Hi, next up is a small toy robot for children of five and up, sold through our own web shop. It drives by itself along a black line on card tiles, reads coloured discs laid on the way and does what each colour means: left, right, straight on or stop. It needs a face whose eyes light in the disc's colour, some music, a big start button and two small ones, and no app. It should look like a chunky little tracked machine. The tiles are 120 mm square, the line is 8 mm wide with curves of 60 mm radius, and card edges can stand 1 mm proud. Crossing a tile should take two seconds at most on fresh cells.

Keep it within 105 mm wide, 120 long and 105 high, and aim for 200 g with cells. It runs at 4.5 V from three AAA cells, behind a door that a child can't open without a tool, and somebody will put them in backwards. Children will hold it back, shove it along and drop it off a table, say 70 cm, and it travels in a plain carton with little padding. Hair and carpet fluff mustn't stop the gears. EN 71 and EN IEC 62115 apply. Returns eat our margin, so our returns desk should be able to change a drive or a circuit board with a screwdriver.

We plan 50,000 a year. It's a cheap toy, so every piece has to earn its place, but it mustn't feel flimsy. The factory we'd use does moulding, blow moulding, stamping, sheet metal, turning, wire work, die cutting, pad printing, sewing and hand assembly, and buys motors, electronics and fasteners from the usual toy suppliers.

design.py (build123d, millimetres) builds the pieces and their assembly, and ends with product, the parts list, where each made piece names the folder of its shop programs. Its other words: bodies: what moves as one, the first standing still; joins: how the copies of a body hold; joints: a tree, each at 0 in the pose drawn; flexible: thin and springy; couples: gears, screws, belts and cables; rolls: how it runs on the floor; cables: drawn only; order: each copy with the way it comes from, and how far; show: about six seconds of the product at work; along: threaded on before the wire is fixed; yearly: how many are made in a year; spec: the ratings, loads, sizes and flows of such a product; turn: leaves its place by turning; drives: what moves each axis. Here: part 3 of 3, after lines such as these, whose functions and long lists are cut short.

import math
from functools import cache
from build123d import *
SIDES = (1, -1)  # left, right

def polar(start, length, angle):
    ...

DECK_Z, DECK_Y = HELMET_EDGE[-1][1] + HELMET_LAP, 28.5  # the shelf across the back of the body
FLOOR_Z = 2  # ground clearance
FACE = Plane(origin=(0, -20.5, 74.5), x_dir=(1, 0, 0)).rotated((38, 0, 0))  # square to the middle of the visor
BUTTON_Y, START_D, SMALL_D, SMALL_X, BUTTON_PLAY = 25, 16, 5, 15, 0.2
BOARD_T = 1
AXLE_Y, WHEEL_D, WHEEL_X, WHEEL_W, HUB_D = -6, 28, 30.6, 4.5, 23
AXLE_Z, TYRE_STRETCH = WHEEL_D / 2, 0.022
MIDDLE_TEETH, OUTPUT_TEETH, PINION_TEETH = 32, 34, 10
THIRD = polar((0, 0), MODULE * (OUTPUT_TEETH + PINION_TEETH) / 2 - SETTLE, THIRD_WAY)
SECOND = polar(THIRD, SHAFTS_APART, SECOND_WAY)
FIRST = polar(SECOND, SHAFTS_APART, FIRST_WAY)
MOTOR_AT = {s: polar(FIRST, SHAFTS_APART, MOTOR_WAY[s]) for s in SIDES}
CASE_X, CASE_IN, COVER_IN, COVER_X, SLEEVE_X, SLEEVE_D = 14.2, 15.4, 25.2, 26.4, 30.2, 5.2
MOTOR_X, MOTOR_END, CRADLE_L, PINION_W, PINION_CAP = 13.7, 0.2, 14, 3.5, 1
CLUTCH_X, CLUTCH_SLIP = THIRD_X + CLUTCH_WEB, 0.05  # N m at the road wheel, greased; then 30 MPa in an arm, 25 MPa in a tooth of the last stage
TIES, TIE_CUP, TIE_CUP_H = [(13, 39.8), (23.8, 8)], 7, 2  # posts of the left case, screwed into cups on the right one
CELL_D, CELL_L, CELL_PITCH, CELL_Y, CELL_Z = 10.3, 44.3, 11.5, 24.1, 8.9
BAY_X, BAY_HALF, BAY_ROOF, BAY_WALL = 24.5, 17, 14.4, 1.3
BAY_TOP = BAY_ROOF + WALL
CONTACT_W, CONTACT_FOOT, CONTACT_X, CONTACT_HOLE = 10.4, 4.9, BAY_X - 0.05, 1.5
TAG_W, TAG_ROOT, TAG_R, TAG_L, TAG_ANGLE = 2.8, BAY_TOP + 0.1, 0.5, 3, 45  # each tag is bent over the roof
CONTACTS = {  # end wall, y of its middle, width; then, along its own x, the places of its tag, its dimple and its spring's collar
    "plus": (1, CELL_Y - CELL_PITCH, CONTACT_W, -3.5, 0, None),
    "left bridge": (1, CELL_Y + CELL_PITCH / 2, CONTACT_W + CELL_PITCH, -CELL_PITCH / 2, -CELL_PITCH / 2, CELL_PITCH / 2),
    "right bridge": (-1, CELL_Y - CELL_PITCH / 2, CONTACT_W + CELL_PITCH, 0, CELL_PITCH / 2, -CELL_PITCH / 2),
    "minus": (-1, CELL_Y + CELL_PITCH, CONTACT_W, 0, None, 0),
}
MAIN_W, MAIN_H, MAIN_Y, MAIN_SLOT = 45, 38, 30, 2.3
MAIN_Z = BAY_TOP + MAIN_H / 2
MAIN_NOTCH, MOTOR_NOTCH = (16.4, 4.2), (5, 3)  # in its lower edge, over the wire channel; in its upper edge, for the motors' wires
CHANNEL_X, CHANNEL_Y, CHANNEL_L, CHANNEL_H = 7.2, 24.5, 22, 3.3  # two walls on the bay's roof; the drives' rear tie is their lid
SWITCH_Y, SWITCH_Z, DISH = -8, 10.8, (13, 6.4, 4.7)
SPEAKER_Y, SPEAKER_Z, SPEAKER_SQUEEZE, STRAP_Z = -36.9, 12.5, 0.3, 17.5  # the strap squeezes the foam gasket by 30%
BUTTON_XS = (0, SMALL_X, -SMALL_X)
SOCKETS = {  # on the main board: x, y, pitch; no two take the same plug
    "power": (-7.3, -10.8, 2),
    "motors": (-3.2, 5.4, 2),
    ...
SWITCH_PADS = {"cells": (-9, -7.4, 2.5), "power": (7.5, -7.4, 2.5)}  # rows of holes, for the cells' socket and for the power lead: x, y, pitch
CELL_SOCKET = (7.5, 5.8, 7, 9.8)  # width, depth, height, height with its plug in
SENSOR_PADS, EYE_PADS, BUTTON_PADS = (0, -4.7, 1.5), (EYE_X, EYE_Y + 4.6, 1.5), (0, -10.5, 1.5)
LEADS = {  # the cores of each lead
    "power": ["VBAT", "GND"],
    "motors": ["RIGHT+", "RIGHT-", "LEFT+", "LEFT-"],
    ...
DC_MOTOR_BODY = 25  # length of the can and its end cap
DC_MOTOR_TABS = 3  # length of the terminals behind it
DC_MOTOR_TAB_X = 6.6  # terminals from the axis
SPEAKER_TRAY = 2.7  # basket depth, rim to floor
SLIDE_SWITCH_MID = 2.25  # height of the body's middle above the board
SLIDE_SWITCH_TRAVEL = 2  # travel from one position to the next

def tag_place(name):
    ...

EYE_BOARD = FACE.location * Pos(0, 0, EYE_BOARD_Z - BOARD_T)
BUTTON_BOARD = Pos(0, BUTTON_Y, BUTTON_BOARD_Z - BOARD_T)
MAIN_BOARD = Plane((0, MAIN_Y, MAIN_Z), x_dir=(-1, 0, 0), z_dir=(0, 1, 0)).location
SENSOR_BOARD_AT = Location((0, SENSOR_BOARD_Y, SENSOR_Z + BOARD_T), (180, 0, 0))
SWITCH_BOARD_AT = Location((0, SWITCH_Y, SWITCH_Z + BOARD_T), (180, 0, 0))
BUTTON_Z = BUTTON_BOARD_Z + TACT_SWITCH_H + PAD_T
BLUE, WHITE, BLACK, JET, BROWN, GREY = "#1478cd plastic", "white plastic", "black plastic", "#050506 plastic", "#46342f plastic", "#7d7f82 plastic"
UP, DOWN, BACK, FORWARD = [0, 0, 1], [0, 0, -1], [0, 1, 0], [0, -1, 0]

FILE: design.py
FACE_OUT, FACE_IN = list(FACE.z_dir), list(-FACE.z_dir)
HANDS = {1: "left", -1: "right"}
STAGES = [OUTPUT_TEETH / PINION_TEETH, *[MIDDLE_TEETH / PINION_TEETH] * 3]  # 111 : 1 in all
MOTOR_RPM, MOTOR_RATED, EFFICIENCY = 6800, 0.0005, 0.65  # running free at 4.5 V; N m at 0.18 A. The clutch slips at 0.22 A, half the stall torque
MOTOR = "small brushed DC motor 130, 6 V, 9100 rpm, 0.5 A stalled, knurled shaft"
LOUDSPEAKER = "small loudspeaker 23 x 5, 8 ohm, 0.5 W"
SLIDER = "slide switch SPDT, 8.6 x 4.4, 2 mm travel, lever 4"
TACT = "tactile switch 6 x 6 x 5, surface mount, 1.6 N"
CELL_PLUG = "wire-to-board socket with plug, 2 poles, 2.5 mm pitch, top entry, 3 A"
BUTTON_TRAVEL, TILE = 0.25, 120
SPRUNG = [(name, CONTACTS[name][0]) for name in ("right bridge", "left bridge", "minus")]  # the contact that carries each cell's spring, and its end wall
BUTTONS = [("start button", "Start button-1"), ("left button", "Small button-1"), ("right button", "Small button-2")]


def made(material, finish, *names, **more):
    return {name: {"folder": name.lower().replace(" ", "_"), "material": material, "finish": finish, **more} for name in names}


def copies(name, *numbers):
    return [f"{name}-{n}" for n in numbers]


def put(names, way, travel):
    return {"put": [names] if isinstance(names, str) else names, "from": way, "travel": travel}


def train(side):
    """One side's shafts from the wheel to the motor: name, place, the gears that mesh towards wheel and motor, and what turns with them."""
    n, hand = 1 + (side < 0), HANDS[side]
    return [
        (f"{hand} wheel", (0, 0), [f"Output gear-{n}"], [f"Axle-{n}", f"Wheel hub-{n}", f"Tyre-{n}"]),
        (f"{hand} third gear", THIRD, [f"Clutch pinion-{n}", f"Clutch gear-{n}"], []),  # they turn as one until the clutch slips, which is no joint
        (f"{hand} second gear", SECOND, [f"Middle gear-{n + 2}"], []),
        (f"{hand} first gear", FIRST, [f"Middle gear-{n}"], []),
        (f"{hand} rotor", MOTOR_AT[side], [f"Motor pinion-{n}"], [f"Motor shaft-{n}"]),
    ]


def drive_steps(side):
    n, hand, out, inboard = 1 + (side < 0), HANDS[side], [side, 0, 0], [-side, 0, 0]
    return [
        {"group": f"{hand} axle", "steps": [{"put": [f"Axle-{n}"]}, put(f"Output gear-{n}", inboard, 14)]},
        {"group": f"{hand} road wheel", "steps": [{"put": [f"Wheel hub-{n}"]}, put(f"Tyre-{n}", out, 8)]},
        {"group": f"{hand} drive", "steps": [
            {"put": [f"{hand.title()} gear case-1"]},
            put([f"Motor-{n}", f"Motor shaft-{n}"], inboard, 40),  # with its two wires soldered on
            put(f"Motor pinion-{n}", out, 10),  # an anvil backs the shaft's rear end
            put(copies("Gear pin", 3 * n - 2, 3 * n - 1, 3 * n), out, 12),
            *[put(gear, out, 14) for gear in (f"Middle gear-{n}", f"Middle gear-{n + 2}", f"Clutch gear-{n}", f"Clutch pinion-{n}", f"@{hand} axle")],
            put(f"{hand.title()} gear cover-1", out, 22),
            put(copies("Screw", 2 * n + 3, 2 * n + 4), inboard, 24),
            put(f"@{hand} road wheel", out, 8),
        ]},
    ]


def wire(d, colour, *points):
    return {"d": d, "finish": f"{colour} plastic", "through": [["frame", [round(v, 2) for v in place], list(way)] for place, way in points]}


def in_row(board, row, k, cores, z=0):
    """Where core k of so many lies in a board's row of holes or socket."""
    x, y, pitch = row
    return tuple((board * Pos(x + (k - (cores - 1) / 2) * pitch, y, z)).position)


def into_socket(name, k):
    """The end of a core, which turns forward into its plug on the back of the main board."""
    return in_row(MAIN_BOARD, SOCKETS[name], k, len(LEADS[name]), BOARD_T), FORWARD


def into_cell_socket(k):
    """The end of a cell wire, which comes over the plug on the switch board and turns down into it."""
    x, y, z = in_row(SWITCH_BOARD_AT, SWITCH_PADS["cells"], k, 2, -CELL_SOCKET[3])
    return [((x, y + 5, z + 3), FORWARD), ((x, y, z), DOWN)]


def from_holes(board, row, k, cores, way):
    return in_row(board, row, cores - 1 - k, cores), way


def lead(name, d, colours, start, *way):
    """A lead's cores side by side, from start(k) along the way to the socket of that name."""
    cores = len(LEADS[name])
    aside = lambda k: ((cores - 1) / 2 - k) * (d + 0.05)
    return [wire(d, colours[k], start(k), *[((x + aside(k), y, z), heading) for (x, y, z), heading in way], into_socket(name, k)) for k in range(cores)]


def under_main_board(name, x, y):
    """The way along the channel, under the main board, and up behind it at y."""
    across, high, _ = SOCKETS[name]
    return [((x, CHANNEL_Y + s * (CHANNEL_L / 2 + 0.5), NOTCH_Z), BACK) for s in (-1, 1)] + [(((x - across) / 2, y, (NOTCH_Z + MAIN_Z + high) / 2), UP)]


def service_loop(name):
    """A head's lead, folded to an S between the fences above the main board, and its way down to the socket. With this slack the body lies beside the chassis while it is plugged in."""
    across, high, _ = SOCKETS[name]
    front, back, fold = 24, 45, 4.4
    steps = [(front, 0, BACK), (back - fold, 0, BACK), (back, 0.5, DOWN), ((front + back) / 2, 1, FORWARD), (front, 1.5, DOWN), (back - 2 * fold, 2, BACK)]
    return [((-across / 2, y, LOOP_Z - k * fold), heading) for y, k, heading in steps] + [((-across, back - 2, MAIN_Z + high + 3), DOWN)]


def motor_leads(side):
    """From a motor's terminals, through the notch in the main board's upper edge, to the plug that both motors share."""
    x, y, z = -side * (DC_MOTOR_BODY - MOTOR_X + DC_MOTOR_TABS / 2), AXLE_Y + MOTOR_AT[side][0], AXLE_Z + MOTOR_AT[side][1]
    aside, notch, over_tie = y + side * 10, BAY_TOP + MAIN_H - MOTOR_NOTCH[1] / 2, AXLE_Z + TIES[0][1] + 4
    upper = [((x, y, z + DC_MOTOR_TAB_X), UP)]
    lower = [*[((x, y + side * along, z - DC_MOTOR_TAB_X), [0, side, 0]) for along in (0, 5)], ((x * 0.95, aside, z), UP), ((x * 0.7, aside, z + 7), UP)]
    leads = []
    for k, (colour, start) in enumerate((("red", upper), ("black", lower)), 1 + side):
        end, lane = into_socket("motors", k), 1.5 - k
        way = [((x * 0.75 + 2 * lane - 2, AXLE_Y + TIES[0][0], over_tie), BACK)] if side < 0 else [((x * 0.6, y + 5, notch + 1.5), [1, 1, 0])] * (start is upper)
        leads.append(wire(0.9, colour, *start, *way, ((lane, MAIN_Y, notch), BACK), ((lane, MAIN_Y + 4, notch), BACK), ((end[0][0], 43, (notch + end[0][2]) / 2), DOWN), end))
    return leads


TAG_OUT, TAG_Z = polar((CONTACT_X, TAG_ROOT + TAG_R), 0.7 * TAG_L, 90 - TAG_ANGLE)
TAGS = [(s * TAG_OUT, y, TAG_Z) for s, y in map(tag_place, ("plus", "minus"))]  # where the wires are soldered
NOTCH_Z, LOOP_Z = BAY_TOP + CHANNEL_H / 2, DECK_Z - 4.5
RIBBON = ["brown", "red", "orange", "yellow", "green", "blue", "grey"]

product = {
    "name": "Line-following toy robot",
    "yearly": 50000,
    "pieces": {
        **made("ABS", BLUE, "Chassis", "Helmet", "Battery door"),
        **made("ABS", WHITE, "Body shell", "Left side plate", "Right side plate", "Start button", "Small button", "Wheel hub", "Speaker strap"),
        **made("ABS", GREY, "Chest panel"),
        **made("ABS", BROWN, "Left track cover", "Right track cover"),
        **made("ABS", JET, "Eye baffle"),
        **made("ABS", BLACK, "Sensor shroud", "Left gear case", "Right gear case", "Left gear cover", "Right gear cover"),
        **made("PC", "#98989c clear", "Visor"),
        **made("PC", WHITE, "Eye lens"),
        **made("PET", JET, "Iris", set=True),
        **made("acetal (POM)", WHITE, "Motor pinion", "Middle gear", "Clutch pinion", "Output gear", "Skid"),
        **made("PA6", WHITE, "Clutch gear"),
        **made("TPE", "black rubber", "Tyre"),
        **made("cold-heading steel C10C", "nickel", "Axle"),
        **made("steel DC01", "nickel", "Plus contact", "Minus contact", "Left bridge contact", "Right bridge contact", set=True),  # rigid plates; the coil springs press
        **made("spring steel", "nickel", "Cell spring"),
        **made("FR4", "green", "Main board", "Sensor board", "Switch board", "Button board"),
        **made("FR4", "white", "Eye board"),
        "Motor": {"bought": MOTOR, "material": "steel", "finish": "zinc steel", "grams": 15.9},
        "Motor shaft": {"bought": MOTOR, "material": "steel", "finish": "steel", "grams": 0.94},
        "Speaker basket": {"bought": LOUDSPEAKER, "material": "zinc steel", "finish": "zinc steel", "grams": 3.2},
        "Speaker cone": {"bought": LOUDSPEAKER, "material": "paper or polyester film", "finish": "black", "grams": 0.1, "flexible": True},
        "Speaker gasket": {"bought": LOUDSPEAKER, "material": "foam", "finish": "black", "grams": 0.02},
        "Speaker terminals": {"bought": LOUDSPEAKER, "material": "epoxy board with solder pads", "finish": "green", "grams": 0.02},
        "Slide switch": {"bought": SLIDER, "material": "zinc steel", "finish": "zinc steel", "grams": 0.37},
        "Slide switch lever": {"bought": SLIDER, "material": "pom", "finish": BLACK, "grams": 0.04},
        "Cell socket": {"bought": CELL_PLUG, "material": "pa6", "finish": WHITE, "grams": 0.4},
        "Tactile switch": {"bought": TACT, "material": "pa6", "finish": BLACK, "grams": 0.25},
        "Tactile switch plunger": {"bought": TACT, "material": "pom", "finish": "grey plastic", "grams": 0.034},
        "Cell": {"bought": "CELL AAA", "grams": 11.5},
        "Gear pin": {"bought": "ISO2338 1.5x12"},
        "Button pad": {"bought": "FOOT 4x1"},
        "Screw": {"bought": "TAPPING 2.3x8"},
        "Track screw": {"bought": "TAPPING 2.3x6.5"},
        "Board screw": {"bought": "TAPPING 2x5"},
        "Door screw": {"bought": "ISO7045 M2.5x6"},
        "Door nut": {"bought": "ISO4032 M2.5"},
        "Retaining washer": {"bought": "retaining washer for M2.5, 4 x 0.5", "material": "pa6", "finish": WHITE, "grams": 0.005},  # its bore of 2.1 is drawn as the screw has cut it
    },
    "bodies": {
        "frame": ["Chassis-1"],
        **{name: gears + rest for s in SIDES for name, _, gears, rest in train(s)},
        **{name: [cap, f"Button pad-{n}", f"Tactile switch plunger-{n}"] for n, (name, cap) in enumerate(BUTTONS, 1)},
        "power switch": ["Slide switch lever-1"],
    },
    "joins": [
        ["Chest panel-1", "Body shell-1", "glue"],
        *[[iris, "Eye lens-1", "glue"] for iris in copies("Iris", 1, 2)],
        *[[f"{hand} side plate-1", f"{hand} track cover-1", "glue"] for hand in ("Left", "Right")],  # for good, over the track screws: tracks and body are changed as one
        *[[f"{a}-{n}", f"{b}-{n}", "press"] for n in (1, 2) for a, b in (("Motor pinion", "Motor shaft"), ("Output gear", "Axle"), ("Wheel hub", "Axle"), ("Tyre", "Wheel hub"))],
        *[[piece, f"{hand} gear case-1", "press"] for n, hand in enumerate(("Left", "Right"), 1) for piece in (f"Motor-{n}", *copies("Gear pin", 3 * n - 2, 3 * n - 1, 3 * n))],
        *[[f"Button pad-{n}", cap, "glue"] for n, (_, cap) in enumerate(BUTTONS, 1)],  # self-adhesive
        *[[f"Button pad-{n}", f"Tactile switch plunger-{n}", "rests"] for n in (1, 2, 3)],  # each cap lies loose on its switch, caught by its flange and key; its 0.4 of free lift is no joint
        *[[f"Tactile switch-{n}", "Button board-1", "solder"] for n in (1, 2, 3)],
        ["Slide switch-1", "Switch board-1", "solder"],
        ["Cell socket-1", "Switch board-1", "solder"],
        ["Skid-1", "Chassis-1", "snap"],
        *[[f"Cell spring-{n}", f"{name.capitalize()} contact-1", "crimp"] for n, (name, _) in enumerate(SPRUNG, 1)],
    ],
    "joints": [
        *[{"name": name, "type": "hinge", "on": "frame", "moves": name, "at": [s * CASE_IN, AXLE_Y + place[0], AXLE_Z + place[1]], "axis": [1, 0, 0]} for s in SIDES for name, place, _, _ in train(s)],
        *[{"name": name, "type": "slide", "on": "frame", "moves": name, "at": [x, BUTTON_Y, BUTTON_Z], "axis": DOWN, "range": [0, BUTTON_TRAVEL]} for x, (name, _) in zip(BUTTON_XS, BUTTONS)],
        {"name": "power switch", "type": "slide", "on": "frame", "moves": "power switch", "at": [0, SWITCH_Y, SWITCH_Z - SLIDE_SWITCH_MID], "axis": [1, 0, 0], "range": [0, SLIDE_SWITCH_TRAVEL]},
    ],
    "couples": [{"follows": fast[0], "drive": slow[0], "ratio": -ratio, "between": [fast[2][0], slow[2][-1]]} for s in SIDES for slow, fast, ratio in zip(train(s), train(s)[1:], STAGES)],
    "drives": [
        {"joint": f"{HANDS[s]} wheel", "by": [f"Motor-{n}", f"Motor shaft-{n}"], "rated": round(MOTOR_RATED * math.prod(STAGES) * EFFICIENCY, 3), "peak": CLUTCH_SLIP, "speed": round(6 * MOTOR_RPM / math.prod(STAGES))}
        for n, s in enumerate(SIDES, 1)
    ],
    "rolls": {"along": FORWARD, "wheels": [["left wheel", "Tyre-1"], ["right wheel", "Tyre-2"]]},
    # Rails. Cells: 4.5 V from three AAA, 1.1 A with both motors starting and all else on, through the 1.1 A resettable fuse, the guard against reversed cells and the power switch's transistor, all on the switch board; the controller measures it.
    # 5 V, 0.1 A, from the main board's step-up converter, so that lamps and sensors don't follow the cells or the motors. 3.3 V from 5 V, by a regulator on the main board (25 mA) and one on the sensor board (1 mA).
    # Each motor: an interlocked H-bridge of 4 A transistors on 4.5 V, which drives, coasts and brakes, with a 0.47 ohm shunt on an analogue input: a motor that takes over 0.2 A for a second is switched off. Both pairs of wires end in one plug.
    # Speaker: a transistor pulses it from 4.5 V through 10 ohm, by a pair. The power switch cuts everything; buttons and shunts act through the controller's program, which is not part of this design.
    # Colour sensor (I2C), its lamp and the two line sensors (analogue inputs): 5 V, by a seven-core lead. Eye lamps: 5 V, sunk by three outputs, four cores. Buttons: a resistor ladder on 3.3 V and one input, three cores.
    "cables": [
        wire(1, "red", (TAGS[0], [-1, 0, -0.3]), ((15, TAGS[0][1] - 0.5, BAY_TOP + 0.9), [-1, 0, 0]), ((9, 12, NOTCH_Z), [-1, -0.6, 0.4]), ((0, 9.5, NOTCH_Z + 2.5), [-1, -0.2, 0]), *into_cell_socket(1)),
        wire(1, "black", (TAGS[1], BACK), ((-17, 44, NOTCH_Z), [1, 0, 0]), ((-5.7, 36, NOTCH_Z), FORWARD), ((-5.7, 13, NOTCH_Z), FORWARD), *into_cell_socket(0)),
        *lead("power", 1, ["red", "black"], lambda k: from_holes(SWITCH_BOARD_AT, SWITCH_PADS["power"], k, 2, UP), *under_main_board("power", 4.5, 42)),
        *lead("sensors", 0.6, RIBBON, lambda k: from_holes(SENSOR_BOARD_AT, SENSOR_PADS, k, 7, UP), ((0, -9, NOTCH_Z), BACK), *under_main_board("sensors", 0, 41)),
        *lead("speaker", 0.9, ["yellow", "white"], lambda k: ((1.1 - 2.2 * k, SPEAKER_Y + 7, SPEAKER_Z - SPEAKER_SQUEEZE + SPEAKER_TRAY + 1.3), UP), ((-3.7, -18, NOTCH_Z + 5), BACK), *under_main_board("speaker", -3.7, 45)),
        *motor_leads(1),
        *motor_leads(-1),
        *lead("eyes", 0.6, RIBBON, lambda k: from_holes(EYE_BOARD, EYE_PADS, k, 4, FACE_IN), ((8, 4, 62), BACK), *service_loop("eyes")),
        *lead("buttons", 0.6, RIBBON, lambda k: from_holes(BUTTON_BOARD, BUTTON_PADS, k, 3, DOWN), *service_loop("buttons")),
    ],
    "order": [  # each board comes to the line with its lead soldered in and its plug crimped on
        *drive_steps(1),
        *drive_steps(-1),
        {"group": "drives", "steps": [{"put": ["@left drive"]}, put("@right drive", [-1, 0, 0], 32), put(copies("Screw", 19, 20), [-1, 0, 0], 24)]},
        *[{"group": f"{name} with spring", "steps": [{"put": [f"{name.capitalize()} contact-1"]}, put(f"Cell spring-{n}", [-side, 0, 0], 6)]} for n, (name, side) in enumerate(SPRUNG, 1)],
        {"group": "door", "steps": [{"put": ["Battery door-1"]}, put("Retaining washer-1", UP, 4)]},
        {"group": "switch", "steps": [{"put": ["Switch board-1"]}, put(["Slide switch-1", "Slide switch lever-1"], DOWN, 6), put("Cell socket-1", UP, 12)]},
        {"group": "eyes", "steps": [{"put": ["Eye lens-1"]}, put(copies("Iris", 1, 2), FACE_OUT, 8)]},
        {"group": "face", "steps": [{"put": ["Eye baffle-1"]}, put("@eyes", FACE_IN, 45), put("Eye board-1", FACE_IN, 35), put(copies("Screw", 21, 22), FACE_IN, 40), put("Visor-1", FACE_OUT, 45)]},
        *[{"group": name, "steps": [{"put": [cap]}, put(f"Button pad-{n}", DOWN, 8)]} for n, (name, cap) in enumerate(BUTTONS, 1)],
        {"group": "buttons", "steps": [{"put": ["Button board-1"]}, *[put([f"Tactile switch-{n}", f"Tactile switch plunger-{n}"], UP, 6) for n in (1, 2, 3)]]},
        {"group": "head", "steps": [  # in the upturned helmet
            {"put": ["Helmet-1"]},
            put("@face", DOWN, 40),
            put(copies("Screw", 23, 24), DOWN, 30),
            *[put(f"@{name}", DOWN, 42) for name, _ in BUTTONS],
            put("@buttons", DOWN, 30),
            put(copies("Board screw", 1, 2, 3, 4), DOWN, 25),
        ]},
        {"group": "body", "steps": [
            {"put": ["Body shell-1"]},
            put("Chest panel-1", FORWARD, 22),
            put("@head", UP, 22),
            put(copies("Screw", 1, 2, 3, 4), DOWN, 60),
            *[step for s, n in ((1, 1), (-1, 4)) for step in (put(f"{HANDS[s].title()} track cover-1", [s, 0, 0], 12), put(copies("Track screw", n, n + 1, n + 2), [s, 0, 0], 22), put(f"{HANDS[s].title()} side plate-1", [s, 0, 0], 18))],
        ]},
        {"put": ["Chassis-1"]},
        put("Skid-1", DOWN, 10),
        put("Door nut-1", UP, 50),
        *[put(name, DOWN, 20) for name in ("Plus contact-1", *[f"@{name} with spring" for name, _ in SPRUNG])],
        put("Sensor shroud-1", UP, 56),
        put("Sensor board-1", UP, 52),
        put("@switch", UP, 56),  # the cells' lead, soldered to the contacts' tags by hand, plugs into it
        put(copies("Board screw", 5, 6), UP, 52),
        put(["Speaker basket-1", "Speaker cone-1", "Speaker gasket-1", "Speaker terminals-1"], UP, 46),
        put("Speaker strap-1", UP, 45),
        put(copies("Screw", 13, 14), UP, 48),
        put("@drives", UP, 58),  # once the leads lie in their channel
        put(copies("Screw", 9, 10, 11, 12), UP, 55),
        put("Main board-1", UP, 44),  # then all six plugs go in from behind, with the body lying beside the chassis
        put("@body", UP, 58),
        put(copies("Screw", 15, 16, 17, 18), DOWN, 66),
        put(copies("Cell", 1, 2, 3), DOWN, 16),
        {"put": ["@door"], "turn": {"at": [0, CELL_Y + BAY_HALF, FLOOR_Z], "axis": [1, 0, 0], "angle": 25}, "from": [0, -0.9, -0.42], "travel": 14},
        put("Door screw-1", DOWN, 12),
    ],
    "show": [
        {"move": {"power switch": SLIDE_SWITCH_TRAVEL}, "light": True, "seconds": 0.4},
        {"move": {name: BUTTON_TRAVEL for name, _ in BUTTONS}, "seconds": 0.3},
        {"move": {name: 0 for name, _ in BUTTONS}, "seconds": 0.3},
        {"move": {"roll": TILE}, "seconds": 1.9},
        {"move": {"roll": TILE / 2}, "seconds": 1},
        {"move": {"roll": 1.5 * TILE}, "seconds": 1.9},
    ],
    "spec": {"size": [94, 106, 95], "grams": 200, "volts": 4.5},
}
